Subject: Radio-controlled tracked mower for steep banks

Dear design office,

Our crews keep road embankments, dams and orchard terraces, today on foot with brush cutters. We want a petrol-engined mower on tracks, steered by radio, so that the operator can stand off the slope. We expect to sell 500 a year.

It must cut 550 mm wide. The cutting height has to change from the handset, between 25 and 130 mm, within 15 s. Banks go up to 45 degrees. It should climb them at 1.5 km/h or more, and never exceed 4 km/h on the level, so that a walking operator keeps up. It works outdoors all day in wet grass, dust and stones, far from any mains socket.

It has to pass a 1,000 mm gate and fit a van bay 1,100 mm long under a shelf at 650 mm, with the handset standing on the machine. Our loading ramps allow 160 kg.

The blade's tips may not exceed 96.5 m/s, and the machine must pass the thrown-object test of ISO 5395. If the radio fails, or someone hits a stop button on the machine, the engine must be switched off and the tracks locked within 1 s, on any of these banks.

It will run into posts, with one end of its front and everything the tracks can push. People will lean on its top: allow 300 N near a front corner. Please give us two M8 screws, 35 mm apart, on the top at the right side for our own tool bracket.

It will be built by a sheet-metal and welding shop. No press tools or moulds will be made for this machine.

Kind regards

# The design

**What the bank asks**

1. *Loads.* The groups add up to an estimated 144 kg. Up 45 degrees that needs 144 × 9.81 × 0.707 = 999 N, plus a tenth for rolling, about 1,100 N. On the level I take the tracks' push as 1,270 N, 0.9 of the weight, and with spikes as all that the motors give, 2,300 N. For jolts on the deck I take 3 g.

2. *Stance.* The tracks run 760 mm apart, with 705 mm between end wheels. I estimate the centre of mass 89 mm behind the origin and 219 mm up. Sideways it tips at atan(380/219) = 60 degrees. Facing uphill, with the rear wheel at 423 mm, it tips at atan((423 − 89)/219) = 57 degrees. That is the weak direction: on a beam 120 mm shorter it would tip at 46, and starting or braking takes up to 10 off. The longer beam needs tracks of 33 links.

**Driving without crowding the deck**

3. *Raised sprockets.* A flat track with its sprocket at wheel height would put the motors, which reach inward to 204 mm from the middle, into the 568 mm deck. I raise the sprocket's axis to 260 mm. Three wheels a side carry the machine.

4. *Electric track drives.* Hydrostatic drives would need a pump on the engine and pressure hoses to both tracks. With an alternator, only flexible leads cross. Ten teeth at 60 mm pitch give 600 mm a turn and a working radius of 95.5 mm. Each sprocket needs 1,100 × 0.0955 / 2 = 53 N m. With a 50:1 gearbox the bought motor would give only 52; with 56:1 it is rated 58 at 54 rpm, enough for 159 kg, which leaves room for spikes and a flywheel brake. The spring-applied brake holds 140 N m. At the 110 N m peak the track pulls 110/0.0955 = 1,150 N, which puts 1,150 × 80 mm = 92 N m into the mounting face; an 8 mm motor plate spreads it into the frame.

5. *Wheels.* Each runs on two 6204 bearings. Standing on a diagonal pair puts 706 N on a wheel, and the track's peak pull adds up to 2 × 1,150 N at the rear one; the sum, 3.0 kN, is under half of one bearing's static rating of about 6.5 kN. An M12 bolt clamps spacers and inner rings between the beam's walls, tightened to 20 kN only: where a slot crosses a spacer's end, only 98 mm² bear, at 204 MPa. The end wheels' bolts slide 53 mm in slots, with M10 rods to tension the track.

**A frame made of folds**

6. *Side frames.* Welded box tubes would need many cuts and seams. One 4 mm plate with three bends makes the beam's outer wall and top, the web and the rail's top. A 3 mm liner closes the rail, because the track stands 90 mm outside the web and half the weight twists it by 706 × 0.09 = 64 N m. An 8 mm front plate and an 80 × 40 × 2 box tube at the rear join the sides.

7. *Bumper.* It is a 50 × 30 × 3 tube. With spikes to grip, the motors can push 2 × 1,150 = 2,300 N at their peak. At 430 mm that acts 138 mm beyond the front plate's edge, which gives 317 N m. At the screw holes, counting nothing for the welded sleeves, the section modulus is about 1,900 mm³ and the stress 167 MPa, against 235 yield. A tube 20 mm deep has only 1,000 mm³ there and would yield at 1,700 N.

**Lifting engine and blade together**

8. *Engine on the deck.* An engine on the frame would need a blade belt that follows 130 mm of lift. Here the crankshaft turns the blade directly.

9. *Level lift.* Four cranks with 153 mm arms carry the deck; tie rods couple front and rear. Deck, engine and alternator weigh an estimated 430 N. The worst case is the top: 430 × 0.151 / 0.0795 = 817 N, or 409 N for each of two 1,000 N actuators. A single actuator in the middle would meet the engine's forward cylinder head. Self-locking screws hold the height at rest. A 3 g jolt puts 3 × 409 = 1,227 N on each, so the supplier must confirm a higher static load, or stronger actuators are needed.

**Cutting among stones**

10. *Blade.* A rigid bar would pass every stone's blow to the crankshaft. Two tips of 450 HB wear steel swing back instead. At 3,200 rpm and 275 mm they run at 335 × 0.275 = 92 m/s. Each pulls 0.18 kg × 0.209 m × 335² = 4.2 kN; its sleeve's spigot has 97 mm², so 44 MPa in shear. The edge is set down 9 mm, below all screw heads.

11. *Containment.* The 3 mm deck has skirts 10 mm below the edge, five hinged flaps in front and 17 chains behind. A band 12 mm outside the tips' circle keeps the chains out of the blade. A 5 mm sill with four stays backs it when the machine reverses into a stone.

**Power and stopping**

12. *Supply.* The belt turns a 900 W alternator at 91/59 × 3,200 = 4,940 rpm; it gives 32 A at 28 V. Two motors at 19 A take 38 A, so two 12 V, 12 Ah batteries fill in on the steepest climbs.

13. *Stop chain.* The stop button cuts the supply to brakes, contactor and relays. The ignition relay earths the magneto when its coil is dead, so a pulled plug also stops the engine. On radio loss the controller must do the same after 0.5 s; its program isn't in the model yet.

14. *Leads.* Seven sealed plugs in the box's front wall let motors, actuators and box come off without cutting a wire. Three leads and the throttle cable hang in loops that allow 130 mm of lift and 42 mm fore and aft.

**Making, at 500 a year**

- Bumper, rear member and the levers' cross tube: steel tube, sawn, and bent for the bumper.
- The frame's plates, deck, cranks and covers: laser-cut and bent steel. Tabs place hangers, ribs and stays for welding.
- Control panel: punched with standard tools, since it has louvres.
- Wheels and sprockets: sand cast, with 2 and 3 degrees of draft, then turned where they fit or run. Patterns suffice.
- Pins, axle spacers, hubs and pulleys: turned.
- Tie rods: bent, then hardened, because their cranked ends bend under load.
- Bought: engine, alternator, gear motors, tracks, actuators, batteries, radio, electrical devices and standard parts.

**Assembly and service**

1. Weld frame, deck, levers and cover; ream the frame's pivots and the deck's hangers in jigs; coat.
2. Fit wheels, tensioners, gear motors and sprockets.
3. Pin the levers and cranks, and fit the tie rods.
4. Build engine, alternator, belt, blade, flaps and chains onto the deck on the bench. Raise it from below and pin it.
5. Fit actuators, then work the tracks on and tension them.
6. Wire the box on the bench, bolt it on and plug it in. Add cover, batteries, panel and bumper.

Four M8 bolts free the blade without disturbing hub or pulley. A jack screw tensions the belt.

**Check against the brief**

- Cut 550 mm: met, 2 × 275.
- Height 25 to 130 mm: met, 19.5 to 149.5. Time 15 s: met, 80/7 = 11.4 s.
- 45 degrees: missed, for want of grip. It needs grip equal to the weight's normal share, more than the 0.9 I assume. At 0.9 the machine slides beyond atan 0.9 = 42 degrees whichever way it faces, so grip must be tested before steeper banks are mown. The engine's oil and fuel supply may set a lower limit: small engines are seldom allowed 45 degrees. Its maker must release it for that tilt all round, or another engine must replace it; until then the maker's limit holds. Before release the tread needs steel spikes that hold well above 1.0 in pull tests on wet grass; their shape and number have to be worked out in those tests, and their grip on the metal loading ramps is to be tested too. The model doesn't have them. Straight uphill it tips at 57 degrees at rest, and I estimate that starting or braking takes 5 to 10 degrees off, which leaves 47. That is close to 45 for an estimated centre of mass, so a tilt test with the deck at the top must confirm it; until then the machine may only work across the bank above 35 degrees. The long track lies on only 63 degrees of each sprocket, less than two teeth's pitch, and must be tested for jumping at 110 N m.
- 1.5 km/h uphill: the motor gives 1.9 at rated torque; slip to be tested. 4 km/h limit: met, 2.7.
- All day without mains: to be tested; long steep climbs drain the batteries, as 38 A exceeds the alternator's 32. How much such climbing a day allows has to be worked out, and a larger alternator fitted if that is too little.
- Wet and dust: to be tested.
- Gate 1,000 mm: met, 890 over the tension lugs. Length 1,100: met, 951. Height 650: met, 547 with handset, which stands loose and must come off before driving.
- 160 kg: about 144, to be weighed.
- 96.5 m/s: met, 92 at 3,200 rpm; the governor must keep the engine below 3,350.
- Thrown objects: to be tested.
- Stop within 1 s: to be tested. The blade has no brake and runs down after the engine is switched off. Before release the engine must have a spring-applied flywheel brake that closes at the stop button and on radio loss alike; the run-down has to be timed, and holding the brake off adds to the batteries' load. Its release has still to be worked out, and the model doesn't have this brake.
- Post: the bumper itself holds the 2,300 N that the motors can push at their peak, at 167 MPa; its screws and the welds behind it are to be tested.
- 300 N on top: the cover sees about 105 MPa; its thin uprights are to be tested.
- Bracket screws: met, two M8 bolts 35 mm apart on the cover's right side.
- No press tools or moulds: met for the sheet metal, with standard tools; the castings need patterns but no permanent moulds. The panel's gasket is specified as die-cut and must be knife-cut instead.
- 500 a year: about ten a week, which suits these processes; the shop's welding hours are still to be reckoned.

design.py (build123d, millimetres) builds the pieces and their assembly, and ends with product, the parts list, where each made piece names the folder of its shop programs. Part 1 of 4:

FILE: design.py
"""Remote-controlled tracked slope mower, 550 mm cut. The front is at -y, the machine's left at +x."""

from functools import cache
from math import acos, asin, atan2, cos, degrees, dist, hypot, pi, radians, sin, sqrt, tan

from build123d import *


SIDES = (1, -1)  # left, right
BASE = (Align.CENTER, Align.CENTER, Align.MIN)


def polar(radius, angle, centre=(0, 0)):
    return centre[0] + radius * cos(radians(angle)), centre[1] + radius * sin(radians(angle))


# Fasteners
CLEAR = {3: 3.4, 5: 5.5, 6: 6.6, 8: 9, 10: 11, 12: 13}
PITCH = {3: 0.5, 5: 0.8, 6: 1, 8: 1.25, 10: 1.5, 12: 1.75}
HEXAGON = {5: (8, 3.5, 4.7, 6.2), 6: (10, 4, 5.2, 7), 8: (13, 5.3, 6.8, 9.2), 10: (16, 6.4, 8.4, 11.4), 12: (18, 7.5, 10.8, 14.4)}  # flats, head, nut, lock nut
CAP = {5: (8.5, 4), 6: (10, 5), 8: (13, 6)}  # head, key
WASHER = {5: (5.3, 10, 1), 6: (6.4, 12, 1.6), 8: (8.4, 16, 1.6), 10: (10.5, 20, 2), 12: (13, 24, 2.5)}
CLINCH = {5: (6.4, 8.7, 2), 6: (8.7, 11, 4)}  # shank, body, height
E_CLIP = {9: (18.5, 1.1)}

# Tracks
TRACK_X, TRACK_W, LINKS = 380, 100, 33
CARCASS, CARCASS_EDGE, CORD = 15, 9, 8.5  # thickness in the middle and at the edges; the cords' height over the running face
TREAD_H, TREAD_ROW = 10, 30
GUIDE_X, GUIDE_W, GUIDE_H = 22, 12, 15
POCKET_W, POCKET_L, POCKET_H = 12, 32, 13  # they leave the wheels a lane of 8 on each side
RECESS_W, RECESS_H = 18, 1.8

# Wheels
WHEEL_D, WHEEL_W, WHEEL_RIM, WHEEL_WEB, WHEEL_EDGE = 130, 30, 8, 7, 1
WHEEL_HUB_D, WHEEL_HUB_W, WHEEL_MOUTH = 62, 44, 41
BEARING_D, BEARING_BORE, BEARING_W, BEARING_RING = 47, 20, 14, 28.6  # ISO 15, 6204
BEARING_SEAT = BEARING_D - 0.02  # N7
CIRCLIP_D, CIRCLIP_T, CIRCLIP_GROOVE = 49.5, 1.75, 1.85  # DIN 472, 47 x 1.75
SPACER_D, SPACER_BORE, MIDDLE_SPACER = 25, 20.5, 8
AXLE_D, AXLE_BORE = 19.98, 12.3
AXLE_Z = WHEEL_D / 2 + CARCASS + TREAD_H

# Track beams and side frames
PLATE, LUG_T = 4, 5
BEAM_Y, BEAM_TOP, BEAM_GAP, BEAM_HALF, BEAM_END_R, BEAM_TIP = 54, 134, 76, 364, 30, 396
BEAM_X = TRACK_X + BEAM_GAP / 2 + PLATE
ROLLER_Y = 28  # its slot in the beam's top ends ahead of the rear gusset
IDLER_SPANS, SLOT_FROM, SLOT_TO = {-1: 336, 1: 369}, 322, 375  # front and rear; the rear idler stands near the end of its slot, and the front one takes up the track
WHEEL_YS = (BEAM_Y - IDLER_SPANS[-1], ROLLER_Y, BEAM_Y + IDLER_SPANS[1])
WHEEL_SLOT_W, WHEEL_SLOT_L, IDLER_NOTCH = 36, 124, 258
GUIDE_NOTCH_W, GUIDE_NOTCH_L = 2 * GUIDE_X + GUIDE_W + 8, 40  # the guide teeth pass both ends of the beam's top wherever the idlers stand in their slots
OUTER_SPACER = (BEAM_GAP - MIDDLE_SPACER) / 2 - BEARING_W
AXLE_L = BEAM_GAP - 0.1
RAIL_OUT, RAIL_IN, RAIL_TOP, RAIL_BOTTOM, RAIL_FRONT, RAIL_REAR = 292, 266, 320, 225, -381, 160
LINER_T, LINER_BOTTOM = 3, 242
SHELF_X, WEB_FRONT, WEB_KNEE, WEB_REAR = 298, -150, -215, 441
RAIL_VENT, RAIL_VENT_D, SHELF_HOLE, SHELF_HOLE_D = (277, -353), 6, (309, -290), 10
GUSSET_YS, GUSSET_L, GUSSET_H, GUSSET_W = (-105, 100), 118, 62, 13
RIB_TOP, RIB_W, RIB_T = 172, 30, 8  # the rear gusset runs on up the rail behind the track
TENSION_Y, LUG_W, LUG_TOP, LUG_HOLE = 268, 28, 10, 10.5
EYE_D, EYE_T, EYE_TAIL, EYE_TAIL_D = 32, 8, 36, 16
TENSION_ROD_D, TENSION_ROD_FROM, TENSION_ROD_L, TENSION_THREAD = 10, 17, 110, 80
TENSION_OFF = EYE_T + TENSION_ROD_D / 2  # the nuts' corners clear a fillet of 3 at the lug's foot

# Sprockets and gear motors
SPROCKET_Y, SPROCKET_Z, SPROCKET_PHASE, TEETH = 187, 260, -106, 10
SPROCKET_R, SPROCKET_W, SPROCKET_RIM, SPROCKET_WEB = 87, 26, 11, 11
TOOTH_H, TOOTH_ROOT, TOOTH_TIP, TOOTH_W = 12, 25, 12, 10
SPROCKET_HUB_D, SPROCKET_HUB_IN, SPROCKET_HUB_OUT = 50, 34, 15
WINDOWS, WINDOW = 4, ((38, 0, 6), (62, -15, 6), (62, 15, 6))
SHAFT_D, SHAFT_NECK, SHAFT_KEY, SHAFT_KEY_H, SHAFT_KEY_L, SHAFT_KEYWAY = 25, 30, 8, 7, 45, 15.8  # DIN 6885
MOTOR_D, MOTOR_OFFSET, MOTOR_ANGLE, MOTOR_L, BRAKE_L = 96, 36, 38, 72, 24
MOTOR_LEAD, MOTOR_LEAD_L = 28, 8  # the lead leaves the end cap above the axis, so that it passes the motor plate
MOTOR_PLATE_T, GEAR_R, GEAR_L, GEAR_EAR, GEAR_SEAM = 8, 52, 42, 13, 20
GEAR_X = RAIL_OUT + MOTOR_PLATE_T
GEAR_SCREWS = ((-40, 48), (-40, -48), (22, -63), (22, 63))
MOTOR_Y, MOTOR_Z = polar(MOTOR_OFFSET, MOTOR_ANGLE, (SPROCKET_Y, SPROCKET_Z))

# Front plate, bumper and rear member
FRONT_T, FRONT_TOP, FRONT_BOTTOM, FRONT_EAR = 8, 308, 256, 238
BUMPER_Z, BUMPER_H, BUMPER_T, BUMPER_WALL, BUMPER_CORNER = 281, 50, 30, 3, 4.5
BUMPER_STRAIGHT, BUMPER_R, BUMPER_SWEEP, BUMPER_END = 330, 120, 26, 59
BUMPER_SCREWS = [(s * 279, dz) for s in SIDES for dz in (15, -15)]
BUMPER_SLEEVE, BUMPER_SEAM = 12, 16  # the seam is the countersink that the weld fills
BUMPER_Y = RAIL_FRONT - FRONT_T - BUMPER_T / 2
BUMPER_TIP = polar(BUMPER_END, BUMPER_SWEEP, polar(BUMPER_R, BUMPER_SWEEP - 90, (BUMPER_STRAIGHT, BUMPER_R)))
BUMPER_CAP, BUMPER_CAP_PLUG = 3, 14
MEMBER_Y, MEMBER_W, MEMBER_H, MEMBER_T, MEMBER_CORNER, MEMBER_ACCESS = 395, 80, 40, 2, 4, 12  # a box tube, which takes the twist between the two sides
TAIL_REAR, TAIL_TOP, TAIL_R = MEMBER_Y + 20, 231, 22  # the motor plate runs back over the member's end and leads that twist into the web

# Lift
PIVOT_YS, PIVOT_Z, LEVER_X, LEVER_T = (-296, -2), 273, 245, 6
LEVER_LEAN, LEVER_L, CROSS_AT, TIE_AT = 23, 90, 39, 58
ARM_L, ARM_RISE = 153, 3  # 80 mm of stroke give the 130 mm of lift
LEVER_PIN, CROSS_PIN, TIE_PIN = (polar(r, 90 + LEVER_LEAN) for r in (LEVER_L, CROSS_AT, TIE_AT))
ARM_PIN = polar(ARM_L, ARM_RISE)
CROSS_D, CROSS_WALL = 18, 3
HUB_D, HUB_SPIGOT, HUB_BORE, HUB_L, BUSH_L = 28, 24, 16, 21, 20  # 3 short of the rail: thrust washers take up what the weldments stray
PIN_D, PIN_HOLE, PIN_SEAT, PIN_HEAD, PIN_HEAD_H = 11.92, 12, 12.05, 18, 3
PIVOT_PIN_L, PIVOT_SEAT_L, PIVOT_PIN_CROSS = 60, RAIL_OUT - RAIL_IN - 0.5, 55.2
COTTER_HOLE, COTTER_WIRE, COTTER_EYE = 3.2, 2.8, 8  # DIN 11024, for shafts of 11 to 14
HANGER_GAP, HANGER_FOOT, HANGER_R, HANGER_PIN_L, HANGER_PIN_GROOVE = 3, 36, 12, 21, 17
TAB_L, TAB_H, TAB_PLAY = 20, 2.5, 0.2  # tabs place hangers and ribs in the deck
HANGER_X = LEVER_X + LEVER_T + HANGER_GAP
TIE_D, TIE_BEND, TIE_X, TIE_LEG, TIE_CROSS = 8, 12, 231.5, 25, 19.7
SPLIT_HOLE, SPLIT_D, SPLIT_EYE, SPLIT_L = 2.5, 2.3, 4.6, 16  # ISO 1234
ACTUATOR_X, ACTUATOR_Y, ACTUATOR_Z, ACTUATOR_ROD_D, ACTUATOR_MOTOR_X = 267, -85, 357, 20, -34
ACTUATOR_TUBE_R, ACTUATOR_FLAT = 16.5, 19  # at the lowest cut the lever's head passes 2.5 beside the tube's cap
ACTUATOR_GLAND = (ACTUATOR_MOTOR_X - 10, -22)
ACTUATOR_CLOSED, ACTUATOR_STROKE = 175, 80
ACTUATOR_SPAN = dist((ACTUATOR_Y, ACTUATOR_Z), (PIVOT_YS[0] + LEVER_PIN[0], PIVOT_Z + LEVER_PIN[1]))
ACTUATOR_DIP = degrees(asin((ACTUATOR_Z - PIVOT_Z - LEVER_PIN[1]) / ACTUATOR_SPAN))
JOURNAL_D, JOURNAL_BORE, JOURNAL_PLAY, JOURNAL_FLATS = 12, 8.2, 0.4, 16  # each eye turns on a sleeve that its screw clamps, so that the thread carries no bending
JOURNAL_L, ACTUATOR_LUG_X = ACTUATOR_ROD_D + 2 * JOURNAL_PLAY, 281
LEVER_COLLAR, LUG_COLLAR = ACTUATOR_X - JOURNAL_L / 2 - LEVER_X - LEVER_T / 2, ACTUATOR_LUG_X - ACTUATOR_X - JOURNAL_L / 2

# Deck
CUT_W, CUT_HEIGHT = 550, 133
DECK_T, DECK_TOP, DECK_W, DECK_SKIRT, DECK_FRONT, DECK_REAR = 3, 203, 568, CUT_HEIGHT - 10, -315, 345
DECK_UNDER = DECK_TOP - DECK_T
LIP_L, LIP_DROP, LIP_HOLES, LIP_PITCH, REAR_LIP = 34, 32, 7, 82, 28
BAFFLE_R, BAFFLE_BAND = CUT_W / 2 + 12, 22
BAFFLE_FROM, BAFFLE_POST, BAFFLE_POSTS = 58, 6, range(75, 160, 28)  # in degrees: its start, and the width and middles of its posts
BAFFLE_ARC = 180 - degrees(acos((DECK_W / 2 - DECK_T) / (BAFFLE_R + DECK_T))) - BAFFLE_FROM  # it ends on the right skirt
SILL_T, SILL_REAR, SILL_END = 5, 330, 24
SILL_TOP, SKIRT_REAR = DECK_SKIRT + SILL_T, 322  # the skirts end ahead of the chain rod's nuts
CORNER_W, CORNER_YS = 24, (DECK_FRONT + 7, SKIRT_REAR - 5)
REAR_HALF, STAY_T, COMB_H = DECK_W / 2 - DECK_T - CORNER_W, 4, 17
STAY_XS = [s * x for s in SIDES for x in (75, REAR_HALF - STAY_T / 2)]
DECK_RIB_YS, DECK_RIB_T, DECK_RIB_H, DECK_RIB_END, DECK_RIB_TAB = (-92, 150), 6, 38, 18, 190
DECK_RIB_HALF = HANGER_X - LEVER_T / 2
BED_T, BED_HALF, BED_H = 5, 128, 30
ROD_D, ROD_Z, FLAP_Y, CHAIN_Y, CHAIN_Z = 8, 183, -322, 334, 186
FLAPS, FLAP_PITCH, FLAP_W, FLAP_H, FLAP_T, FLAP_CURL = 5, 104, 94, 66, 2, 4.3
FLAP_ROD_L, ROD_THREAD = DECK_W + 22, 12
FLAP_SPACER_D, FLAP_SPACER_L = 12, (DECK_W - FLAPS * FLAP_PITCH) / 2 - DECK_T - 0.5
STRANDS, STRAND_PITCH, CHAIN_WIRE, CHAIN_LINK, CHAIN_INSIDE = 17, 30, 5, 35, 10  # DIN 763
CHAIN_ROD_L = 2 * REAR_HALF + 22

# Engine, blade and alternator drive; u runs from the crankshaft to the alternator, v across
ENGINE_Y, ENGINE_PCD, ENGINE_HOLE = 32, 203, 70
BELT_SPAN, BELT_ANGLE, BELT_Z = 212.6, 72, 187
ENGINE_BOLTS = [polar(ENGINE_PCD / 2, a) for a in (60, 180, 300)]
CRANK_D, CRANK_END, CRANK_KEY, CRANK_KEY_H, CRANK_KEY_L, CRANK_KEYWAY, CRANK_THREAD = 25, 148, 8, 7, 45, 15.8, 38  # DIN 6885
PULLEY_W, ENGINE_PULLEY_D, ALTERNATOR_PULLEY_D = 16, 95, 63
GROOVE_TOP, GROOVE_DEPTH, BELT_H = 9.7, 11, 8  # ISO 4183, section SPZ
ENGINE_GROOVE_ANGLE, ALTERNATOR_GROOVE_ANGLE = 38, 34  # ISO 4183: over and up to a datum diameter of 80
ALTERNATOR_SHAFT, ALTERNATOR_KEY, ALTERNATOR_KEYWAY, ALTERNATOR_PCD, ALTERNATOR_SPIGOT = 15, 5, 9.8, 64, 45
TIP_T, TIP_W, TIP_PIVOT, TIP_HOLE, TIP_BEVEL, TIP_EDGE_FROM = 4, 50, 165, 20, 25, 64
TIP_SET, TIP_RAMP, TIP_KNEE, TIP_BEND, TIP_PLAY = 9, 15, 24, 12, 0.5  # the edge is set down below all screws
TIP_L = CUT_W / 2 - TIP_PIVOT
CARRIER_T, CARRIER_W, CARRIER_Z, CARRIER_PCD = 6, 70, CUT_HEIGHT + TIP_SET + TIP_T + TIP_PLAY, 60
CARRIER_BOLTS = [polar(CARRIER_PCD / 2, a) for a in range(45, 360, 90)]
SLEEVE_D, SLEEVE_FLATS, SLEEVE_FLANGE_H, SLEEVE_L, SLEEVE_SEAT, SLEEVE_SPIGOT_L = TIP_HOLE - 0.3, 28, 4, TIP_T + TIP_PLAY, 15, 5.5
SLEEVE_ROOT_R, TIP_SINK = 0.5, TIP_HOLE + 1  # the tip's hole is countersunk to clear the radius under the sleeve's flange
SLEEVE_SPIGOT_D, SPRING_WASHER = SLEEVE_SEAT - 0.06, (10.5, 23, 2.5)  # DIN 6796, drawn flat as tightened
BLADE_HUB_D, BLADE_HUB_FLANGE, BLADE_HUB_FLANGE_H, BLADE_HUB_SPIGOT = 40, 76, 20, 38
BLADE_HUB_Z = CARRIER_Z + CARRIER_T
BLADE_HUB_L = BELT_Z - PULLEY_W / 2 - BLADE_HUB_Z
GUARD_T, GUARD_H, GUARD_HALF, GUARD_FLANGE, GUARD_FROM, GUARD_TO = 1.5, 31.5, 56, 77, -57, 267
GUARD_SCREWS = [(-32, 68), (-32, -68), (125, 68), (161, -68)]
SLIDE_BOLT, SLIDE_HALF, SLIDE_EAR, SLIDE_L, SLIDE_TAB, SLIDE_TRAVEL, JACK_H = 92, 106, 29, 55, 32, 30, 18  # the alternator slides along y
RELAY_X, RELAY_H, RELAY_TAB = -112, 20, 1.5  # the ignition relay's screw in the rear rib
ALTERNATOR_X, ALTERNATOR_Y = polar(BELT_SPAN, BELT_ANGLE, (0, ENGINE_Y))
WELD_NUT = (14, 6.5, 10.5, 0.9)  # DIN 929 M8: flats, height, pilot and its height

# Electrical box and cover
SHEET, BOX_HALF, BOX_FRONT, BOX_REAR, BOX_FLOOR, BOX_TOP = 1.5, 250, 340, 505, 228, 382
BOX_EAVE, BOX_SLOPE, BOX_LIP = 436, 40, 20
BOX_KNEE = BOX_TOP - (BOX_REAR - BOX_EAVE) * tan(radians(BOX_SLOPE))
SLOPE_L = (BOX_REAR - BOX_EAVE) / cos(radians(BOX_SLOPE))
BOX_SCREWS = [(s * x, MEMBER_Y) for s in SIDES for x in (125, 228)]
GASKET_T, GASKET_W, GASKET_SET, PANEL_POST_D, PANEL_EDGE = 4, 18, 2.5, 7.1, 1.5  # the standoffs stop the panel when the foam is squeezed from 4 to 2.5
PANEL_OUT = GASKET_SET + SHEET
PANEL_SCREW_IN, PANEL_SCREW_X = PANEL_EDGE + GASKET_W / 2, 80
ISOLATOR_AT, ISOLATOR_H, ISOLATOR_STUD, PANEL_HOLE = (225, 413), 34, 13, 22.5  # IEC 60947-5-1 mounting hole
TIE_MOUNT_AT = (-16, 424)
SLOPE_PARTS = {"Stop button": (-130, 39), "Meter": (-190, 45)}  # x, and down from the eave
REAR_PARTS, ROCKER_AT, ROCKER_HOLE = {"Charging socket": (-187, 266), "Start button": (-208, 301), "Lamp": (-166, 301)}, (-128, 285), (19.2, 12.9)
LOUVRE_L, LOUVRE_W, LOUVRE_H, LOUVRE_ZS, LOUVRE_XS = 100, 10, 5, (264, 278, 292, 306), (0, 140)
MAT_L, MAT_W = 120, 64  # filter mats behind the louvres
VENT_Y, VENT_Z, VENT_SLOTS, FILTER_D, FILTER_T = 392, 290, 12, 76, 3
DRAINS, DRAIN_D = [(s * 222, y) for s in SIDES for y in (348, 497)], 3  # one lies lowest on any slope
SOCKET_Z, SOCKET_IN, SOCKET_NOSE, PLUG_L = 363.5, 18, 13, 45  # sealed connectors in the front wall
SOCKETS = {"Motor": (139, -139), "Lift": (210, -210), "Engine": (-175,), "Power": (0, -40)}
SOCKET_XS = [x for xs in SOCKETS.values() for x in xs]
BATTERY_W, BATTERY_L, BATTERY_H, BATTERY_POLE, BATTERY_POLE_IN = 98, 151, 95, 32, 14  # the poles lie at the rear, in the opening
BATTERY_Y = BOX_FRONT + SHEET + BATTERY_L / 2
STRAP_Y, STRAP_W, STRAP_T, STRAP_SCREW, STRAP_SCREW_Y = 440, 30, 3, 115, 457
BUFFER_L, BUFFER_W, BUFFER_H = 130, 12, 15  # rubber between the batteries and the rear lip
PAD_W, PAD_T, PAD_SQUEEZE = 20, 3, 1  # foam under the strap
STRAP_H = BATTERY_H + PAD_T - PAD_SQUEEZE
BOARD_T, BOARD_Z, BOARD_H, BOARD_EDGE, STANDOFF, DRIVER_HOLE = 1.6, 300, 108, 4.5, 10, 6
BRIDGE_W, BRIDGE_XS, CONTROL_W, CONTROL_X = 68, (210, 139), 138, -175
BRIDGE_PROP, BRIDGE_FUSES, BRIDGE_HOT = (0, 17.5), ((-8, 42.5), (-8, 49.8)), (22, 9)  # on the board: a fifth screw, the fuse holders' pegs, and the middle of the two transistors of a leg
SPREADER_T, SPREADER_H, GAP_PAD = 6, 48, (20, 36, 3)  # they lead the transistors' heat into the front wall
SPREADER_X, SPREADER_Z = sum(BRIDGE_XS) / 2, BOARD_Z - BRIDGE_HOT[1]
# The middles of the plugs, right and down from the middle of the board
BRIDGE_PLUGS = {"supply": (12, 47.5), "motor": (0, 0), "signal": (0, -48)}
CONTROL_PLUGS = {"left actuator": (-52, -18), "right actuator": (-38, -18), "engine": (-14, -18), "left bridge": (26, -48), "right bridge": (48, -48), "supply": (-52.5, 47), "panel": (-20, 47),
                 "contactor": (-61, 6), "brakes": (-44, 6), "receiver": (46, 48)}
CONTACTOR_AT, CONTACTOR_EAR, POST_AT, RECEIVER_AT = (193, 458), 31, (150, 442), (-220, 425)
FUSE_AT, FUSE_EAR, FUSE_PITCH = (140, 476), 18, 30  # for a MIDI fuse
LEAD_FUSE_AT, LEAD_FUSE_EAR = (194, 488), 21
THROTTLE_Y, THROTTLE_Z, THROTTLE_SCREW, THROTTLE_LEAN, THROTTLE_SWING = 452, 335, 16, 20, 50
ADJUSTER = (143, 118, 376)  # where the throttle cable meets the engine
ANTENNA_Y, ANTENNA_Z = 420, 364
COVER_T, COVER_HALF, COVER_FRONT, COVER_REAR, COVER_SKIRT, COVER_CORNER = 3, 302, 148, 392, 15, 70
COVER_WING, COVER_BAY, COVER_BAY_Y = 200, 142, 258
COVER_STUDS = [(s * 205, 378) for s in SIDES]
COVER_BOLTS = [(-278, 305), (-278, 340)]  # for a bracket of the user's
UPRIGHT_X, UPRIGHT_W, UPRIGHT_T, UPRIGHT_Y, UPRIGHT_SCREW = 278, 28, 3, 157, 136
HANDSET_X, HANDSET_Y, HANDSET_STICK, HANDSET_STICK_Z = -187, 262, 48, 90


# Outlines

def wrap(circles):
    """The taut line round circles (x, y, r) that are listed anticlockwise."""
    ways = [degrees(atan2(b[1] - a[1], b[0] - a[0]) - acos((a[2] - b[2]) / dist(a[:2], b[:2]))) for a, b in zip(circles, circles[1:] + circles[:1])]
    edges = []
    for k, (a, b) in enumerate(zip(circles, circles[1:] + circles[:1])):
        start, turn = ways[k - 1], (ways[k] - ways[k - 1]) % 360
        edges.append(Edge.make_three_point_arc(*(polar(a[2], start + turn * f, a) for f in (0, 0.5, 1))))
        edges.append(Edge.make_line(polar(a[2], ways[k], a), polar(b[2], ways[k], b)))
    return Wire(edges)


def hull(*circles):
    return Face(wrap(list(circles)))


def rounded(*corners):
    """A polygon; a third number rounds that corner."""
    points, arcs = [Vector(*c[:2]) for c in corners], []
    for k, (corner, p) in enumerate(zip(corners, points)):
        a, b = (points[k - 1] - p).normalized(), (points[(k + 1) % len(points)] - p).normalized()
        r, half = corner[2] if len(corner) > 2 else 0, radians(a.get_angle(b)) / 2
        arcs.append((p + a * (r / tan(half)), p + (a + b).normalized() * (r / sin(half) - r), p + b * (r / tan(half))) if r else (p,))
    edges = []
    for arc, after in zip(arcs, arcs[1:] + arcs[:1]):
        edges += [Edge.make_three_point_arc(*arc)] if len(arc) > 1 else []
        edges += [Edge.make_line(arc[-1], after[0])] if (arc[-1] - after[0]).length > 1e-6 else []
    face = Face(Wire(edges))
    return face if face.normal_at().Z > 0 else -face


def folded(t, *points, r=None):
    """The section of bent sheet: one face runs through the points, the metal lies to their left, inside radius r."""
    r, p = r or t, [Vector(*q) for q in points]
    ways = [(b - a).normalized() for a, b in zip(p, p[1:])]
    near, far = [], []
    for q, a, b in zip(p, ways[:1] + ways, ways + ways[-1:]):
        left, turn = Vector(0, 0, t).cross(a + b) / (1 + a.dot(b)), a.cross(b).Z
        radii = (0, 0) if abs(turn) < 1e-9 else (r + t, r) if turn > 0 else (r, r + t)
        near.append((q.X, q.Y, radii[0]))
        far.append((q.X + left.X, q.Y + left.Y, radii[1]))
    return rounded(*near, *far[::-1])


def mirrored(*corners):
    """Corners on the +x side, followed by their mirror images."""
    return [*corners, *((-c[0], *c[1:]) for c in corners[::-1])]


def rectangle(x0, x1, y0, y1, r=0):
    return rounded((x0, y0, r), (x1, y0, r), (x1, y1, r), (x0, y1, r))


def across(y):
    """The plane at y whose sketch axes are x and z; it faces the front."""
    return Plane.XZ.offset(-y)


def turned(*corners):
    """A half section (radius, z) for revolving about z."""
    return Plane.XZ * rounded(*corners)


def drive_point(u, v):
    return polar(hypot(u, v), BELT_ANGLE + degrees(atan2(v, u)), (0, ENGINE_Y))


def gear_point(u, v):
    return polar(hypot(u, v), MOTOR_ANGLE + degrees(atan2(v, u)), (SPROCKET_Y, SPROCKET_Z))


def board_holes(width):
    return [(a * (width / 2 - BOARD_EDGE), b * (BOARD_H / 2 - BOARD_EDGE)) for a in SIDES for b in SIDES]


ENGINE_FEET = [(x, y - ENGINE_Y) for x, y in (drive_point(*p) for p in ENGINE_BOLTS)]
BOARD_SCREWS = [(x - dx, BOARD_Z - dz) for x, holes in (*((x, (*board_holes(BRIDGE_W), BRIDGE_PROP)) for x in BRIDGE_XS), (CONTROL_X, board_holes(CONTROL_W))) for dx, dz in holes]
FLOOR_SCREWS = [*((CONTACTOR_AT[0] + s * CONTACTOR_EAR, CONTACTOR_AT[1]) for s in SIDES), *((FUSE_AT[0] + s * FUSE_EAR, FUSE_AT[1]) for s in SIDES),
                *((LEAD_FUSE_AT[0] + s * LEAD_FUSE_EAR, LEAD_FUSE_AT[1]) for s in SIDES), *((s * STRAP_SCREW, STRAP_SCREW_Y) for s in SIDES)]
SLOPE = Plane((0, BOX_EAVE, BOX_TOP), x_dir=(1, 0, 0), z_dir=(0, sin(radians(BOX_SLOPE)), cos(radians(BOX_SLOPE))))
BACK = Plane((0, BOX_REAR, 0), x_dir=(-1, 0, 0), z_dir=(0, 1, 0))
PANEL_SCREWS = [*(SLOPE.location * Pos(s * x, down) for s in SIDES for x, down in ((PANEL_SCREW_X, PANEL_SCREW_IN), (BOX_HALF - PANEL_SCREW_IN, PANEL_SCREW_IN), (BOX_HALF - PANEL_SCREW_IN, SLOPE_L - PANEL_SCREW_IN))),
                *(BACK.location * Pos(s * x, BOX_FLOOR + PANEL_SCREW_IN) for s in SIDES for x in (PANEL_SCREW_X, BOX_HALF - PANEL_SCREW_IN))]
PANEL_PLACES = {**{k: SLOPE.location * Pos(*at, PANEL_OUT) for k, at in SLOPE_PARTS.items()}, **{k: BACK.location * Pos(-x, z, PANEL_OUT) for k, (x, z) in REAR_PARTS.items()}}
ROCKER = BACK.location * Pos(-ROCKER_AT[0], ROCKER_AT[1], PANEL_OUT) * Rot(Z=90)
LIP = Plane((0, DECK_FRONT, DECK_TOP), x_dir=(1, 0, 0), z_dir=(0, -sin(radians(LIP_DROP)), cos(radians(LIP_DROP))))


# Frame

def beam_wall(top):
    """The outline of a beam's wall in y and z, with its axle slots."""
    with BuildSketch(mode=Mode.PRIVATE) as wall:
        with Locations((BEAM_Y, AXLE_Z)):
            SlotOverall(2 * BEAM_TIP, 2 * BEAM_END_R)
            Rectangle(2 * BEAM_HALF, top - AXLE_Z, align=(Align.CENTER, Align.MIN))
            with Locations((ROLLER_Y - BEAM_Y, 0)):
                Circle(CLEAR[12] / 2, mode=Mode.SUBTRACT)
            with GridLocations(SLOT_FROM + SLOT_TO, 0, 2, 1):
                SlotCenterToCenter(SLOT_TO - SLOT_FROM, CLEAR[12], mode=Mode.SUBTRACT)
    return wall.sketch


@cache
def make_side_frame_left():
    """Beam wall, beam top, web and rail top in one bent plate."""
    web, fold = RAIL_OUT - PLATE, 2 * PLATE
    with BuildPart() as frame:
        extrude(Plane.YZ.offset(BEAM_X - PLATE) * beam_wall(BEAM_TOP - fold), PLATE, dir=(1, 0, 0))
        extrude(across(BEAM_Y) * folded(PLATE, (BEAM_X, BEAM_TOP - fold - 1), (BEAM_X, BEAM_TOP), (SHELF_X, BEAM_TOP)), BEAM_HALF, both=True)
        extrude(across(BEAM_Y + BEAM_HALF) * folded(PLATE, (SHELF_X + 1, BEAM_TOP), (RAIL_OUT, BEAM_TOP), (RAIL_OUT, BEAM_TOP + fold)), BEAM_Y + BEAM_HALF - WEB_FRONT, dir=(0, -1, 0))
        extrude(across(RAIL_REAR) * folded(PLATE, (RAIL_OUT, RAIL_TOP - fold - 1), (RAIL_OUT, RAIL_TOP), (RAIL_IN, RAIL_TOP)), RAIL_REAR - RAIL_FRONT, dir=(0, -1, 0))
        with BuildSketch(Plane.YZ.offset(web)):
            add(rounded((WEB_FRONT, BEAM_TOP + PLATE), (BEAM_Y + BEAM_HALF, BEAM_TOP + PLATE), (BEAM_Y + BEAM_HALF, BEAM_TOP + 16, 10),
                        (WEB_REAR, BOX_FLOOR - MEMBER_H - 8, 6), (WEB_REAR, BOX_FLOOR + 8, 6), (MOTOR_Y + 85, BOX_FLOOR + 8, 20), (MOTOR_Y + 68, MOTOR_Z, 6), (RAIL_REAR, MOTOR_Z), (RAIL_REAR, RAIL_TOP - fold),
                        (RAIL_FRONT, RAIL_TOP - fold), (RAIL_FRONT, FRONT_EAR + 4), (RAIL_FRONT + 40, RAIL_BOTTOM, 20), (WEB_KNEE, RAIL_BOTTOM, 20), (WEB_FRONT, BEAM_TOP + 24, 10)))
            with Locations((MOTOR_Y, MOTOR_Z)):
                Circle(MOTOR_Y - RAIL_REAR, mode=Mode.SUBTRACT)
            with Locations(*((y, PIVOT_Z) for y in PIVOT_YS)):
                Circle(PIN_HOLE / 2, mode=Mode.SUBTRACT)
            with Locations(*(gear_point(u, v) for u, v in GEAR_SCREWS[:3])):
                Circle(CLEAR[8] / 2, mode=Mode.SUBTRACT)  # room for the tap and the screws' tips
        extrude(amount=PLATE)
        with BuildSketch(Plane.XY.offset(BEAM_TOP)):
            with Locations((TRACK_X, BEAM_Y)):
                with Locations((0, ROLLER_Y - BEAM_Y)):
                    RectangleRounded(WHEEL_SLOT_W, WHEEL_SLOT_L, 4)
                with GridLocations(0, 2 * BEAM_HALF, 1, 2):
                    RectangleRounded(WHEEL_SLOT_W, 2 * (BEAM_HALF - IDLER_NOTCH), 4)
                    RectangleRounded(GUIDE_NOTCH_W, 2 * GUIDE_NOTCH_L, 8)
            with Locations(SHELF_HOLE):
                Circle(SHELF_HOLE_D / 2)
        extrude(amount=-PLATE, mode=Mode.SUBTRACT)
        with Locations((UPRIGHT_X, UPRIGHT_SCREW, RAIL_TOP)):
            Hole(CLINCH[6][0] / 2, PLATE)
        with Locations((*RAIL_VENT, RAIL_TOP)):
            Hole(RAIL_VENT_D / 2, PLATE)
    return frame.part


@cache
def make_side_frame_right():
    with BuildPart() as frame:
        mirror(make_side_frame_left(), Plane.YZ)
    return frame.part


@cache
def make_beam_wall():
    with BuildPart() as wall:
        extrude(Plane.YZ * beam_wall(BEAM_TOP - PLATE), PLATE / 2, both=True)
    return wall.part


@cache
def make_rail_liner_left():
    """Inner wall and floor of a rail. The closed section leads the track's tilting moment into the front plate."""
    with BuildPart() as liner:
        extrude(across(RAIL_REAR) * folded(LINER_T, (RAIL_IN, RAIL_TOP - PLATE), (RAIL_IN, LINER_BOTTOM), (RAIL_OUT - PLATE, LINER_BOTTOM)), RAIL_REAR - RAIL_FRONT, dir=(0, -1, 0))
        with Locations(Plane.YZ.offset(RAIL_IN)), Locations(*((y, PIVOT_Z) for y in PIVOT_YS)):
            Hole(PIN_HOLE / 2)
    return liner.part


@cache
def make_rail_liner_right():
    with BuildPart() as liner:
        mirror(make_rail_liner_left(), Plane.YZ)
    return liner.part


@cache
def make_gusset():
    with BuildPart() as gusset:
        with BuildSketch(Plane.XZ):
            add(rounded((7, 0), (GUSSET_L, 0), (GUSSET_L, GUSSET_W, 10), (GUSSET_W, GUSSET_W, 30), (GUSSET_W, GUSSET_H, 10), (0, GUSSET_H), (0, 7)))
        extrude(amount=LUG_T / 2, both=True)
    return gusset.part


@cache
def make_rear_gusset():
    """It ties the beam to the closed rail, beside the motor plate."""
    with BuildPart() as gusset:
        with BuildSketch(Plane.XZ):
            add(rounded((7, 0), (GUSSET_L, 0), (GUSSET_L, GUSSET_W, 10), (RIB_W, GUSSET_W + 6, 24), (RIB_W, RAIL_BOTTOM - BEAM_TOP + 20, 60), (10, RIB_TOP, 6), (0, RIB_TOP), (0, 7)))
        extrude(amount=RIB_T / 2, both=True)
    return gusset.part


@cache
def make_motor_plate():
    """It carries the gear case, and its tail doubles the web as far as the rear member."""
    ear, ring = 14, MOTOR_D / 2 + 11
    screws = [gear_point(u, v) for u, v in GEAR_SCREWS]
    y, bottom = screws[1][0], screws[1][1] - ear
    with BuildPart() as plate:
        with BuildSketch(Plane.YZ):
            add(hull(*((*at, ear) for at in screws[:3]), (MOTOR_Y, MOTOR_Z, ring), (*screws[3], ear - 2)))
            add(rounded((y, bottom), (TAIL_REAR, bottom, TAIL_R), (TAIL_REAR, TAIL_TOP, TAIL_R), (MOTOR_Y + ring, TAIL_TOP, 30), (MOTOR_Y + ring, MOTOR_Z), (y, MOTOR_Z)))
            with Locations((MOTOR_Y, MOTOR_Z)):
                Circle(MOTOR_D / 2 + 1, mode=Mode.SUBTRACT)
        extrude(amount=MOTOR_PLATE_T / 2, both=True)
        with Locations(Plane.YZ), Locations(*screws):
            Hole(4)  # M8
    return plate.part


@cache
def make_tension_lug():
    """It stands along x."""
    top = TENSION_OFF + LUG_TOP
    with BuildPart() as lug:
        with BuildSketch():
            add(rounded((0, -LUG_W / 2), (top, -LUG_W / 2, 8), (top, LUG_W / 2, 8), (0, LUG_W / 2)))
            with Locations((TENSION_OFF, 0)):
                Circle(LUG_HOLE / 2, mode=Mode.SUBTRACT)
        extrude(amount=LUG_T / 2, both=True)
    return lug.part


@cache
def make_actuator_lug():
    rise = ACTUATOR_Z - RAIL_TOP
    with BuildPart() as lug:
        with BuildSketch(Plane.YZ):
            add(rounded((-15, -rise), (15, -rise), (15, 15, 15), (-15, 15, 15)))
            Circle(JOURNAL_BORE / 2, mode=Mode.SUBTRACT)
        extrude(amount=LEVER_T / 2, both=True)
    return lug.part


@cache
def make_front_plate():
    with BuildPart() as plate:
        with BuildSketch(Plane.XZ):
            add(rounded(*mirrored((RAIL_IN - 20, FRONT_BOTTOM, 10), (RAIL_IN - 4, FRONT_EAR, 4), (RAIL_OUT, FRONT_EAR, 4), (RAIL_OUT, RAIL_TOP, 8), (RAIL_IN, RAIL_TOP, 3), (RAIL_IN, FRONT_TOP, 4))))
        extrude(amount=FRONT_T)
        with Locations(across(0)), Locations(*((x, BUMPER_Z + dz) for x, dz in BUMPER_SCREWS)):
            Hole(4)  # M8
    return plate.part


@cache
def make_rear_member():
    with BuildPart() as member:
        with BuildSketch(Plane.YZ):
            RectangleRounded(MEMBER_W, MEMBER_H, MEMBER_CORNER)
            RectangleRounded(MEMBER_W - 2 * MEMBER_T, MEMBER_H - 2 * MEMBER_T, MEMBER_CORNER - MEMBER_T, mode=Mode.SUBTRACT)
        extrude(amount=RAIL_OUT - PLATE, both=True)
        with Locations(*((x, y - MEMBER_Y) for x, y in BOX_SCREWS)):
            Hole(7 / 2)
            Cylinder(MEMBER_ACCESS / 2, MEMBER_H, align=(Align.CENTER, Align.CENTER, Align.MAX), mode=Mode.SUBTRACT)  # for screw and key; they drain the tube too
    return member.part


@cache
def make_bumper():
    corner = BUMPER_STRAIGHT + BUMPER_R * tan(radians(BUMPER_SWEEP / 2))
    with BuildPart() as bumper:
        with BuildLine() as path:
            FilletPolyline((-BUMPER_TIP[0], BUMPER_TIP[1]), (-corner, 0), (corner, 0), BUMPER_TIP, radius=BUMPER_R)
        with BuildSketch(Plane(path.line @ 0, x_dir=(0, 0, 1), z_dir=path.line % 0)):
            RectangleRounded(BUMPER_H, BUMPER_T, BUMPER_CORNER)
            RectangleRounded(BUMPER_H - 2 * BUMPER_WALL, BUMPER_T - 2 * BUMPER_WALL, BUMPER_CORNER - BUMPER_WALL, mode=Mode.SUBTRACT)
        sweep()
        for s in SIDES:
            with Locations(Plane((0, s * BUMPER_T / 2, 0), x_dir=(1, 0, 0), z_dir=(0, s, 0))), Locations(*BUMPER_SCREWS):
                CounterSinkHole(BUMPER_SLEEVE / 2 + 0.1, BUMPER_SEAM / 2, BUMPER_T / 2, 90)
    return bumper.part


@cache
def make_bumper_sleeve():
    return tube(BUMPER_SLEEVE, CLEAR[8], BUMPER_T, 0)


# Running gear

def wheel_side(hub):
    """One side of the wheel as cast, from the end of the hub to the rim, with 2 degrees of draft."""
    inside, web, draft = WHEEL_D / 2 - WHEEL_RIM, WHEEL_WEB / 2, tan(radians(2))
    return [(WHEEL_HUB_D / 2 - (hub - web) * draft, hub), (WHEEL_HUB_D / 2, web, 4), (inside - (WHEEL_W / 2 - web) * draft, web, 4), (inside, WHEEL_W / 2)]


@cache
def make_wheel():
    """Tread, hub faces and bearing seat are turned."""
    r, rim, hub = WHEEL_D / 2, WHEEL_W / 2, WHEEL_HUB_W / 2
    seat = MIDDLE_SPACER / 2 + BEARING_W
    half = [*wheel_side(hub), (r - WHEEL_EDGE, rim), (r, rim - WHEEL_EDGE)]
    bore = [(WHEEL_MOUTH / 2, -hub), (WHEEL_MOUTH / 2, -seat), (BEARING_SEAT / 2, -seat), (BEARING_SEAT / 2, seat), (CIRCLIP_D / 2, seat), (CIRCLIP_D / 2, seat + CIRCLIP_GROOVE),
            (BEARING_SEAT / 2, seat + CIRCLIP_GROOVE), (BEARING_SEAT / 2, hub - 0.5), (BEARING_SEAT / 2 + 0.5, hub)]
    with BuildPart() as wheel:
        revolve(turned(*half, *((c[0], -c[1], *c[2:]) for c in half[::-1]), *bore))
    return wheel.part


def tube(outside, bore, length, edge=0.3):
    with BuildPart(mode=Mode.PRIVATE) as ring:
        Cylinder(outside / 2, length, align=BASE)
        if edge:
            chamfer(ring.edges().filter_by(GeomType.CIRCLE), edge)
        Hole(bore / 2)
    return ring.part


@cache
def make_outer_spacer():
    return tube(SPACER_D, SPACER_BORE, OUTER_SPACER, 0)


@cache
def make_middle_spacer():
    return tube(SPACER_D, SPACER_BORE, MIDDLE_SPACER, 0)


@cache
def make_axle():
    """A sleeve on the through bolt; it is a little shorter than the spacers and inner rings that the bolt clamps."""
    with BuildPart() as axle:
        Cylinder(AXLE_D / 2, AXLE_L)
        chamfer(axle.edges().filter_by(GeomType.CIRCLE), 1)
        Hole(AXLE_BORE / 2)
    return axle.part


@cache
def make_tensioner_eye():
    with BuildPart() as eye:
        with BuildSketch():
            add(hull((0, 0, EYE_D / 2), (EYE_TAIL, 0, EYE_TAIL_D / 2)))
            Circle(CLEAR[12] / 2, mode=Mode.SUBTRACT)
        extrude(amount=EYE_T)
    return eye.part


@cache
def make_tension_rod():
    with BuildPart() as rod:
        Cylinder(TENSION_ROD_D / 2, TENSION_ROD_L, align=BASE)
        chamfer(rod.edges().filter_by(GeomType.CIRCLE), 1)
    return rod.part


@cache
def sprocket_casting(stock=0):
    """Parted in its middle plane, with 3 degrees of draft; the stock lies on the hub's faces."""
    r, rim, hub, draft = SPROCKET_R, SPROCKET_W / 2, SPROCKET_HUB_D / 2, tan(radians(3))
    half = lambda s, h: [(0, s * h), (hub - h * draft, s * h), (hub, s * SPROCKET_WEB / 2, 4), (r - SPROCKET_RIM - rim * draft, s * SPROCKET_WEB / 2, 3), (r - SPROCKET_RIM, s * rim, 2), (r - rim * draft, s * rim, 2)]
    with BuildPart(mode=Mode.PRIVATE) as casting:
        revolve(Rot(Z=180 / TEETH) * turned(*half(1, SPROCKET_HUB_OUT + stock), (r, 0), *half(-1, SPROCKET_HUB_IN + stock)[::-1]))
        tooth = rounded((r - 3, -TOOTH_ROOT / 2), (r + TOOTH_H, -TOOTH_TIP / 2, 4), (r + TOOTH_H, TOOTH_TIP / 2, 4), (r - 3, TOOTH_ROOT / 2))
        extrude([Rot(Z=360 / TEETH * k) * face for face in (tooth, -tooth) for k in range(TEETH)], TOOTH_W / 2, taper=3)
        fillet([e for e in casting.edges(Select.NEW) if abs(e.center().Z) > TOOTH_W / 2 - 0.1], 2)
        for k in range(WINDOWS):
            loft([Pos(Z=z) * Rot(Z=360 / WINDOWS * k) * hull(*((x, y, w + abs(z) * draft) for x, y, w in WINDOW)) for z in (-rim, 0, rim)], ruled=True, mode=Mode.SUBTRACT)
    return casting.part


def keyway(width, reach, length):
    return Solid.make_box(reach, width, 2 * length, Plane((0, -width / 2, -length)))


@cache
def make_sprocket():
    with BuildPart() as sprocket:
        add(sprocket_casting())
        Hole(SHAFT_D / 2)
        revolve(turned((0, -SPROCKET_HUB_IN), (SHAFT_D / 2 + 0.5, -SPROCKET_HUB_IN), (SHAFT_D / 2, 0.5 - SPROCKET_HUB_IN), (0, 0.5 - SPROCKET_HUB_IN)), mode=Mode.SUBTRACT)
        add(keyway(SHAFT_KEY, SHAFT_KEYWAY, SPROCKET_HUB_IN + 1), mode=Mode.SUBTRACT)
    return sprocket.part


# Lift

def crank(top, holes):
    """A bell crank about its pivot: an upper lever to top, and the arm that carries the deck."""
    with BuildPart(mode=Mode.PRIVATE) as plate:
        with BuildSketch(Plane.YZ):
            add(hull((0, 0, 20), (*top, 12)))
            add(hull((0, 0, 20), (*ARM_PIN, HANGER_R)))
            for at, d in (((0, 0), HUB_SPIGOT + 0.2), (ARM_PIN, 12), (TIE_PIN, TIE_D + 0.3), *holes):
                with Locations(at):
                    Circle(d / 2, mode=Mode.SUBTRACT)
        extrude(amount=LEVER_T / 2, both=True)
    return plate.part


@cache
def make_lift_lever():
    return crank(LEVER_PIN, [(LEVER_PIN, JOURNAL_BORE)])


@cache
def make_rear_crank():
    return crank(TIE_PIN, [])


@cache
def make_crank_hub():
    with BuildPart() as hub:
        revolve(turned((HUB_BORE / 2, 0), (HUB_SPIGOT / 2 - 0.5, 0), (HUB_SPIGOT / 2, 0.5), (HUB_SPIGOT / 2, LEVER_T), (HUB_D / 2, LEVER_T), (HUB_D / 2, HUB_L - 0.5), (HUB_D / 2 - 0.5, HUB_L),
                       (HUB_BORE / 2 + 0.5, HUB_L), (HUB_BORE / 2, HUB_L - 0.5)))
    return hub.part


@cache
def make_cross_tube():
    return tube(CROSS_D, CROSS_D - 2 * CROSS_WALL, 2 * LEVER_X - LEVER_T, 0)


@cache
def make_tie_rod():
    span = PIVOT_YS[1] - PIVOT_YS[0]
    with BuildPart() as rod:
        with BuildLine():
            FilletPolyline((TIE_LEG, -span / 2), (0, -span / 2), (0, span / 2), (TIE_LEG, span / 2), radius=TIE_BEND)
        with BuildSketch(Plane((TIE_LEG, -span / 2, 0), z_dir=(-1, 0, 0))):
            Circle(TIE_D / 2)
        sweep()
        with Locations((TIE_CROSS, 0)), GridLocations(0, span, 1, 2):
            Hole(SPLIT_HOLE / 2)
    return rod.part


def pin_section(length, *neck):
    r = PIN_D / 2
    return [(0, PIN_HEAD_H), (PIN_HEAD / 2 - 0.8, PIN_HEAD_H), (PIN_HEAD / 2, PIN_HEAD_H - 0.8), (PIN_HEAD / 2, 0), *neck, (r, 1 - length), (r - 1, -length), (0, -length)]


@cache
def make_pivot_pin():
    """Its seat is pressed into both walls of the rail."""
    with BuildPart() as pin:
        revolve(turned(*pin_section(PIVOT_PIN_L, (PIN_SEAT / 2, 0), (PIN_SEAT / 2, -PIVOT_SEAT_L), (PIN_D / 2, -PIVOT_SEAT_L - 0.5))))
        with Locations(Plane.YZ), Locations((0, -PIVOT_PIN_CROSS)):
            Hole(COTTER_HOLE / 2)
    return pin.part


@cache
def make_hanger_pin():
    top, bottom = -HANGER_PIN_GROOVE, -HANGER_PIN_GROOVE - 1.3  # for DIN 6799, 9
    with BuildPart() as pin:
        revolve(turned(*pin_section(HANGER_PIN_L, (PIN_D / 2, 0), (PIN_D / 2, top), (4.5, top), (4.5, bottom), (PIN_D / 2, bottom))))
    return pin.part


def journal_sleeve(collar):
    """Its collar lies on the lever or the lug, and an actuator's eye turns on its journal."""
    with BuildPart(mode=Mode.PRIVATE) as sleeve:
        with BuildSketch():
            RegularPolygon(JOURNAL_FLATS / 2, 6, major_radius=False)
        extrude(amount=collar)
        Cylinder(JOURNAL_D / 2 - 0.03, collar + JOURNAL_L, align=BASE)
        chamfer(sleeve.edges().sort_by(Axis.Z)[-1], 0.3)
        Hole(JOURNAL_BORE / 2)
    return sleeve.part


@cache
def make_eye_sleeve():
    return journal_sleeve(LEVER_COLLAR)


@cache
def make_lug_sleeve():
    return journal_sleeve(LUG_COLLAR)


# Deck and blade

@cache
def make_deck():
    half, fold = DECK_W / 2, 2 * DECK_T
    front, lip_half = DECK_FRONT + 6, half - fold - 2
    lip_end = polar(LIP_L, 180 + LIP_DROP, (DECK_FRONT, DECK_TOP))
    with BuildPart() as deck:
        extrude(across(SKIRT_REAR) * folded(DECK_T, (half, DECK_TOP - fold - 1), (half, DECK_TOP), (-half, DECK_TOP), (-half, DECK_TOP - fold - 1)), SKIRT_REAR - front, dir=(0, -1, 0))
        extrude(Plane.YZ * folded(DECK_T, (DECK_REAR, DECK_TOP - REAR_LIP), (DECK_REAR, DECK_TOP), (DECK_FRONT, DECK_TOP), lip_end), lip_half, both=True)
        for s in SIDES:
            with BuildSketch(Plane.YZ.offset(s * (half - DECK_T / 2))):
                add(rounded((front, DECK_TOP - fold), (front, ROD_Z + 11), (FLAP_Y - 15, ROD_Z + 11, 9), (FLAP_Y - 15, DECK_SKIRT + 30, 10), (FLAP_Y + 10, DECK_SKIRT, 10), (SKIRT_REAR, DECK_SKIRT, 3),
                            (SKIRT_REAR, DECK_TOP - fold)))
                with Locations((FLAP_Y, ROD_Z)):
                    Circle(ROD_D / 2 + 0.2, mode=Mode.SUBTRACT)
            extrude(amount=DECK_T / 2, both=True)
            extrude(Pos(Z=DECK_TOP) * rectangle(s * REAR_HALF, s * half, SKIRT_REAR, DECK_REAR), -REAR_LIP, mode=Mode.SUBTRACT)
        with BuildSketch(Plane.XY.offset(DECK_TOP)):
            with Locations((0, ENGINE_Y)):
                Circle(ENGINE_HOLE / 2)
            with Locations((ALTERNATOR_X, ALTERNATOR_Y)):
                SlotCenterToCenter(SLIDE_TRAVEL, ALTERNATOR_PCD + 14, rotation=90)
                with GridLocations(2 * SLIDE_BOLT, 0, 2, 1):
                    Circle(WELD_NUT[2] / 2 + 0.1)
            for points, d in ((ENGINE_BOLTS, CLEAR[8]), (GUARD_SCREWS, CLINCH[6][0])):
                with Locations(*(drive_point(*p) for p in points)):
                    Circle(d / 2)
            with Locations(*((s * HANGER_X, y + ARM_PIN[0]) for s in SIDES for y in PIVOT_YS)):
                Rectangle(LEVER_T + TAB_PLAY, TAB_L + TAB_PLAY)
            with Locations(*((s * DECK_RIB_TAB, y) for s in SIDES for y in DECK_RIB_YS)):
                Rectangle(TAB_L + TAB_PLAY, DECK_RIB_T + TAB_PLAY)
        extrude(amount=-DECK_T, mode=Mode.SUBTRACT)
        with Locations(LIP), Locations((0, -LIP_L / 2)), GridLocations(LIP_PITCH, 0, LIP_HOLES, 1):
            Hole(3, DECK_T)
        with BuildSketch(across(DECK_REAR)):
            with Locations((0, DECK_TOP - REAR_LIP)):
                with GridLocations(STRAND_PITCH, 0, STRANDS, 1):
                    SlotOverall(2 * COMB_H, CHAIN_WIRE + 1, rotation=90)
                with Locations(*((x, 0) for x in STAY_XS)):
                    Rectangle(STAY_T + TAB_PLAY, 2 * COMB_H)
        extrude(amount=DECK_T, mode=Mode.SUBTRACT)
    return deck.part

@cache
def make_deck_baffle():
    """A band on four posts, behind the blade. It turns stones toward the left skirt and keeps the chains out; the cuttings pass over it and at the left corner."""
    wall = lambda start, top: Rot(Z=start) * (Plane.XZ * rectangle(BAFFLE_R, BAFFLE_R + DECK_T, SILL_TOP - DECK_UNDER, top - DECK_UNDER))
    with BuildPart() as baffle:
        revolve(wall(BAFFLE_FROM, SILL_TOP + BAFFLE_BAND), revolution_arc=BAFFLE_ARC)
        for middle in BAFFLE_POSTS:
            revolve(wall(middle - BAFFLE_POST / 2, DECK_UNDER), revolution_arc=BAFFLE_POST)
    return baffle.part


@cache
def make_deck_sill():
    """A bar from skirt to skirt under the baffle: it takes what the machine backs into."""
    inside, step = DECK_W / 2 - DECK_T, CORNER_YS[1] - DECK_T / 2
    with BuildPart() as sill:
        with BuildSketch():
            add(rounded(*mirrored(polar(BAFFLE_R, BAFFLE_FROM, (0, ENGINE_Y)), (inside, step - SILL_END), (inside, step), (REAR_HALF, step), (REAR_HALF, SILL_REAR))))
            with Locations((0, ENGINE_Y)):
                Circle(BAFFLE_R, mode=Mode.SUBTRACT)
        extrude(amount=SILL_T)
    return sill.part


@cache
def make_sill_stay():
    """It stands between the sill and the deck's top, is tabbed into the rear lip, and carries the chain rod. The inner two back the baffle's posts."""
    front = ENGINE_Y + sqrt((BAFFLE_R + DECK_T) ** 2 - (STAY_XS[0] - STAY_T / 2) ** 2)
    lip, foot, tab = DECK_REAR - DECK_T, DECK_TOP - REAR_LIP, DECK_TOP - REAR_LIP + COMB_H - TAB_PLAY
    with BuildPart() as stay:
        with BuildSketch(Plane.YZ):
            add(rounded((front, SILL_TOP), (SILL_REAR, SILL_TOP), (DECK_REAR, foot), (DECK_REAR, tab), (lip, tab), (lip, DECK_UNDER - 4), (lip - 4, DECK_UNDER), (front, DECK_UNDER)))
            with Locations((CHAIN_Y, CHAIN_Z)):
                Circle(ROD_D / 2 + 0.2, mode=Mode.SUBTRACT)
        extrude(amount=STAY_T / 2, both=True)
    return stay.part


@cache
def make_deck_corner():
    """It shuts the gap between a skirt and the last flap or stay, where the tips throw straight ahead or back."""
    with BuildPart() as corner:
        with BuildSketch(Plane.XZ):
            add(rounded((-CORNER_W, DECK_SKIRT - DECK_UNDER, 4), (0, DECK_SKIRT - DECK_UNDER), (0, -4), (-4, 0), (-CORNER_W, 0)))
        extrude(amount=DECK_T / 2, both=True)
    return corner.part


def deck_rib(*holes):
    """holes are (x, height, diameter)."""
    with BuildPart(mode=Mode.PRIVATE) as rib:
        with BuildSketch(Plane.XZ):
            add(rounded(*mirrored((DECK_RIB_HALF, 0), (DECK_RIB_HALF, DECK_RIB_END), (BED_HALF + 30, DECK_RIB_H, 60))))
            with GridLocations(2 * DECK_RIB_TAB, 0, 2, 1):
                Rectangle(TAB_L, 2 * TAB_H)
            for x, z, d in holes:
                with Locations((x, z)):
                    Circle(d / 2, mode=Mode.SUBTRACT)
        extrude(amount=DECK_RIB_T / 2, both=True)
    return rib.part


@cache
def make_front_rib():
    return deck_rib()


@cache
def make_rear_rib():
    """The alternator's jack screw and the ignition relay's screw go through it."""
    return deck_rib((ALTERNATOR_X, JACK_H, LUG_HOLE), (RELAY_X, RELAY_H, CLEAR[6]))


@cache
def make_engine_bed():
    """A channel on the deck from rib to rib, about the crankshaft."""
    front, rear = (y - s * DECK_RIB_T / 2 - ENGINE_Y for y, s in zip(DECK_RIB_YS, (-1, 1)))
    with BuildPart() as bed:
        extrude(across(front) * folded(BED_T, *mirrored((-BED_HALF, BED_H), (-BED_HALF, 0))), rear - front, dir=(0, 1, 0))
        Hole(ENGINE_HOLE / 2)
        with Locations(*ENGINE_FEET):
            Hole(CLEAR[8] / 2)
        with Locations(*(Vector(drive_point(*p)) - (0, ENGINE_Y) for p in GUARD_SCREWS[:2])):
            Hole(CLINCH[6][1] / 2 + 1.5)
    return bed.part


@cache
def make_deck_hanger():
    drop = PIVOT_Z + ARM_PIN[1] - DECK_TOP
    with BuildPart() as hanger:
        with BuildSketch(Plane.YZ):
            add(hull((0, 0, HANGER_R), (0, -drop - 2, HANGER_FOOT / 2)))
            add(rectangle(-HANGER_FOOT, HANGER_FOOT, -2 * drop, -drop), mode=Mode.SUBTRACT)
            with Locations((0, -drop)):
                Rectangle(TAB_L, 2 * TAB_H)
            Circle(6, mode=Mode.SUBTRACT)
        extrude(amount=LEVER_T / 2, both=True)
    return hanger.part


@cache
def make_flap():
    """Its top is curled three quarters round the rod."""
    inner, outer, half = FLAP_CURL, FLAP_CURL + FLAP_T, FLAP_PITCH / 2 - 0.25
    with BuildPart() as flap:
        with BuildSketch(Plane.YZ):
            Circle(outer)
            Circle(inner, mode=Mode.SUBTRACT)
            add(rectangle(-outer, 0, -outer, 0), mode=Mode.SUBTRACT)
        extrude(amount=half, both=True)
        with BuildSketch(across(-inner)):
            add(rounded(*mirrored((FLAP_W / 2, -FLAP_H, 4), (FLAP_W / 2, -9), (half, -4), (half, 0))))
        extrude(amount=FLAP_T)
    return flap.part


def guard_rod(length):
    """Threaded at both ends for lock nuts."""
    with BuildPart(mode=Mode.PRIVATE) as rod:
        Cylinder(ROD_D / 2, length)
        chamfer(rod.edges().filter_by(GeomType.CIRCLE), 0.8)
    return rod.part


@cache
def make_flap_rod():
    return guard_rod(FLAP_ROD_L)


@cache
def make_flap_spacer():
    return tube(FLAP_SPACER_D, FLAP_SPACER_D - 3, FLAP_SPACER_L, 0)


@cache
def make_chain_rod():
    return guard_rod(CHAIN_ROD_L)


def groove_half(depth, angle):
    return GROOVE_TOP / 2 - depth * tan(radians(angle / 2))


def pulley(d, angle, bore, key, reach):
    r, w = d / 2, PULLEY_W / 2
    half = [(bore / 2, w - 0.5), (bore / 2 + 0.5, w), (r - 0.5, w), (r, w - 0.5), (r, GROOVE_TOP / 2), (r - GROOVE_DEPTH, groove_half(GROOVE_DEPTH, angle))]
    with BuildPart(mode=Mode.PRIVATE) as wheel:
        revolve(turned(*half, *((x, -z) for x, z in half[::-1])))
        add(keyway(key, reach, PULLEY_W), mode=Mode.SUBTRACT)
    return wheel.part


@cache
def make_engine_pulley():
    return pulley(ENGINE_PULLEY_D, ENGINE_GROOVE_ANGLE, CRANK_D, CRANK_KEY, CRANK_KEYWAY)


@cache
def make_alternator_pulley():
    return pulley(ALTERNATOR_PULLEY_D, ALTERNATOR_GROOVE_ANGLE, ALTERNATOR_SHAFT, ALTERNATOR_KEY, ALTERNATOR_KEYWAY)


@cache
def make_blade_hub():
    """The centre bolt holds it and the pulley by its spigot, so that carrier and guard come off without them."""
    r, flange, spigot, top = BLADE_HUB_D / 2, BLADE_HUB_FLANGE / 2, BLADE_HUB_SPIGOT / 2, BLADE_HUB_L
    with BuildPart() as hub:
        revolve(turned((CRANK_D / 2, -CARRIER_T), (spigot - 0.5, -CARRIER_T), (spigot, 0.5 - CARRIER_T), (spigot, 0), (flange - 0.5, 0), (flange, 0.5), (flange, BLADE_HUB_FLANGE_H - 0.5), (flange - 0.5, BLADE_HUB_FLANGE_H),
                       (r, BLADE_HUB_FLANGE_H, 1), (r, top - 0.5), (r - 0.5, top), (CRANK_D / 2 + 0.5, top), (CRANK_D / 2, top - 0.5)))
        add(keyway(CRANK_KEY, CRANK_KEYWAY, top + 1), mode=Mode.SUBTRACT)
        with Locations(*CARRIER_BOLTS):
            Hole(4)  # M8
    return hub.part


@cache
def make_blade_carrier():
    with BuildPart() as carrier:
        with BuildSketch():
            add(hull((-TIP_PIVOT, 0, TIP_W / 2), (0, -1, CARRIER_W / 2), (TIP_PIVOT, 0, TIP_W / 2), (0, 1, CARRIER_W / 2)))
            Circle(BLADE_HUB_SPIGOT / 2 + 0.15, mode=Mode.SUBTRACT)
            with Locations(*CARRIER_BOLTS):
                Circle(CLEAR[8] / 2, mode=Mode.SUBTRACT)
            with GridLocations(2 * TIP_PIVOT, 0, 2, 1):
                Circle(SLEEVE_SEAT / 2, mode=Mode.SUBTRACT)
        extrude(amount=CARRIER_T)
    return carrier.part


def tip_blank():
    """Cut and set, about its pivot. Its end is an arc about the pivot, so that it reaches no further when it swings."""
    half = TIP_W / 2
    with BuildPart(mode=Mode.PRIVATE) as blank:
        extrude(Plane.XZ * folded(TIP_T, (-half, TIP_SET), (TIP_KNEE, TIP_SET), (TIP_KNEE + TIP_SET / tan(radians(TIP_RAMP)), 0), (TIP_L, 0), r=TIP_BEND), half, both=True)
        with BuildSketch():
            add(rounded((-half, -half, half), (TIP_L, -half), (TIP_L, half), (-half, half, half)))
            Circle(TIP_L, mode=Mode.INTERSECT)
            Circle(TIP_HOLE / 2, mode=Mode.SUBTRACT)
        extrude(amount=TIP_SET + TIP_T, mode=Mode.INTERSECT)
    return blank.part
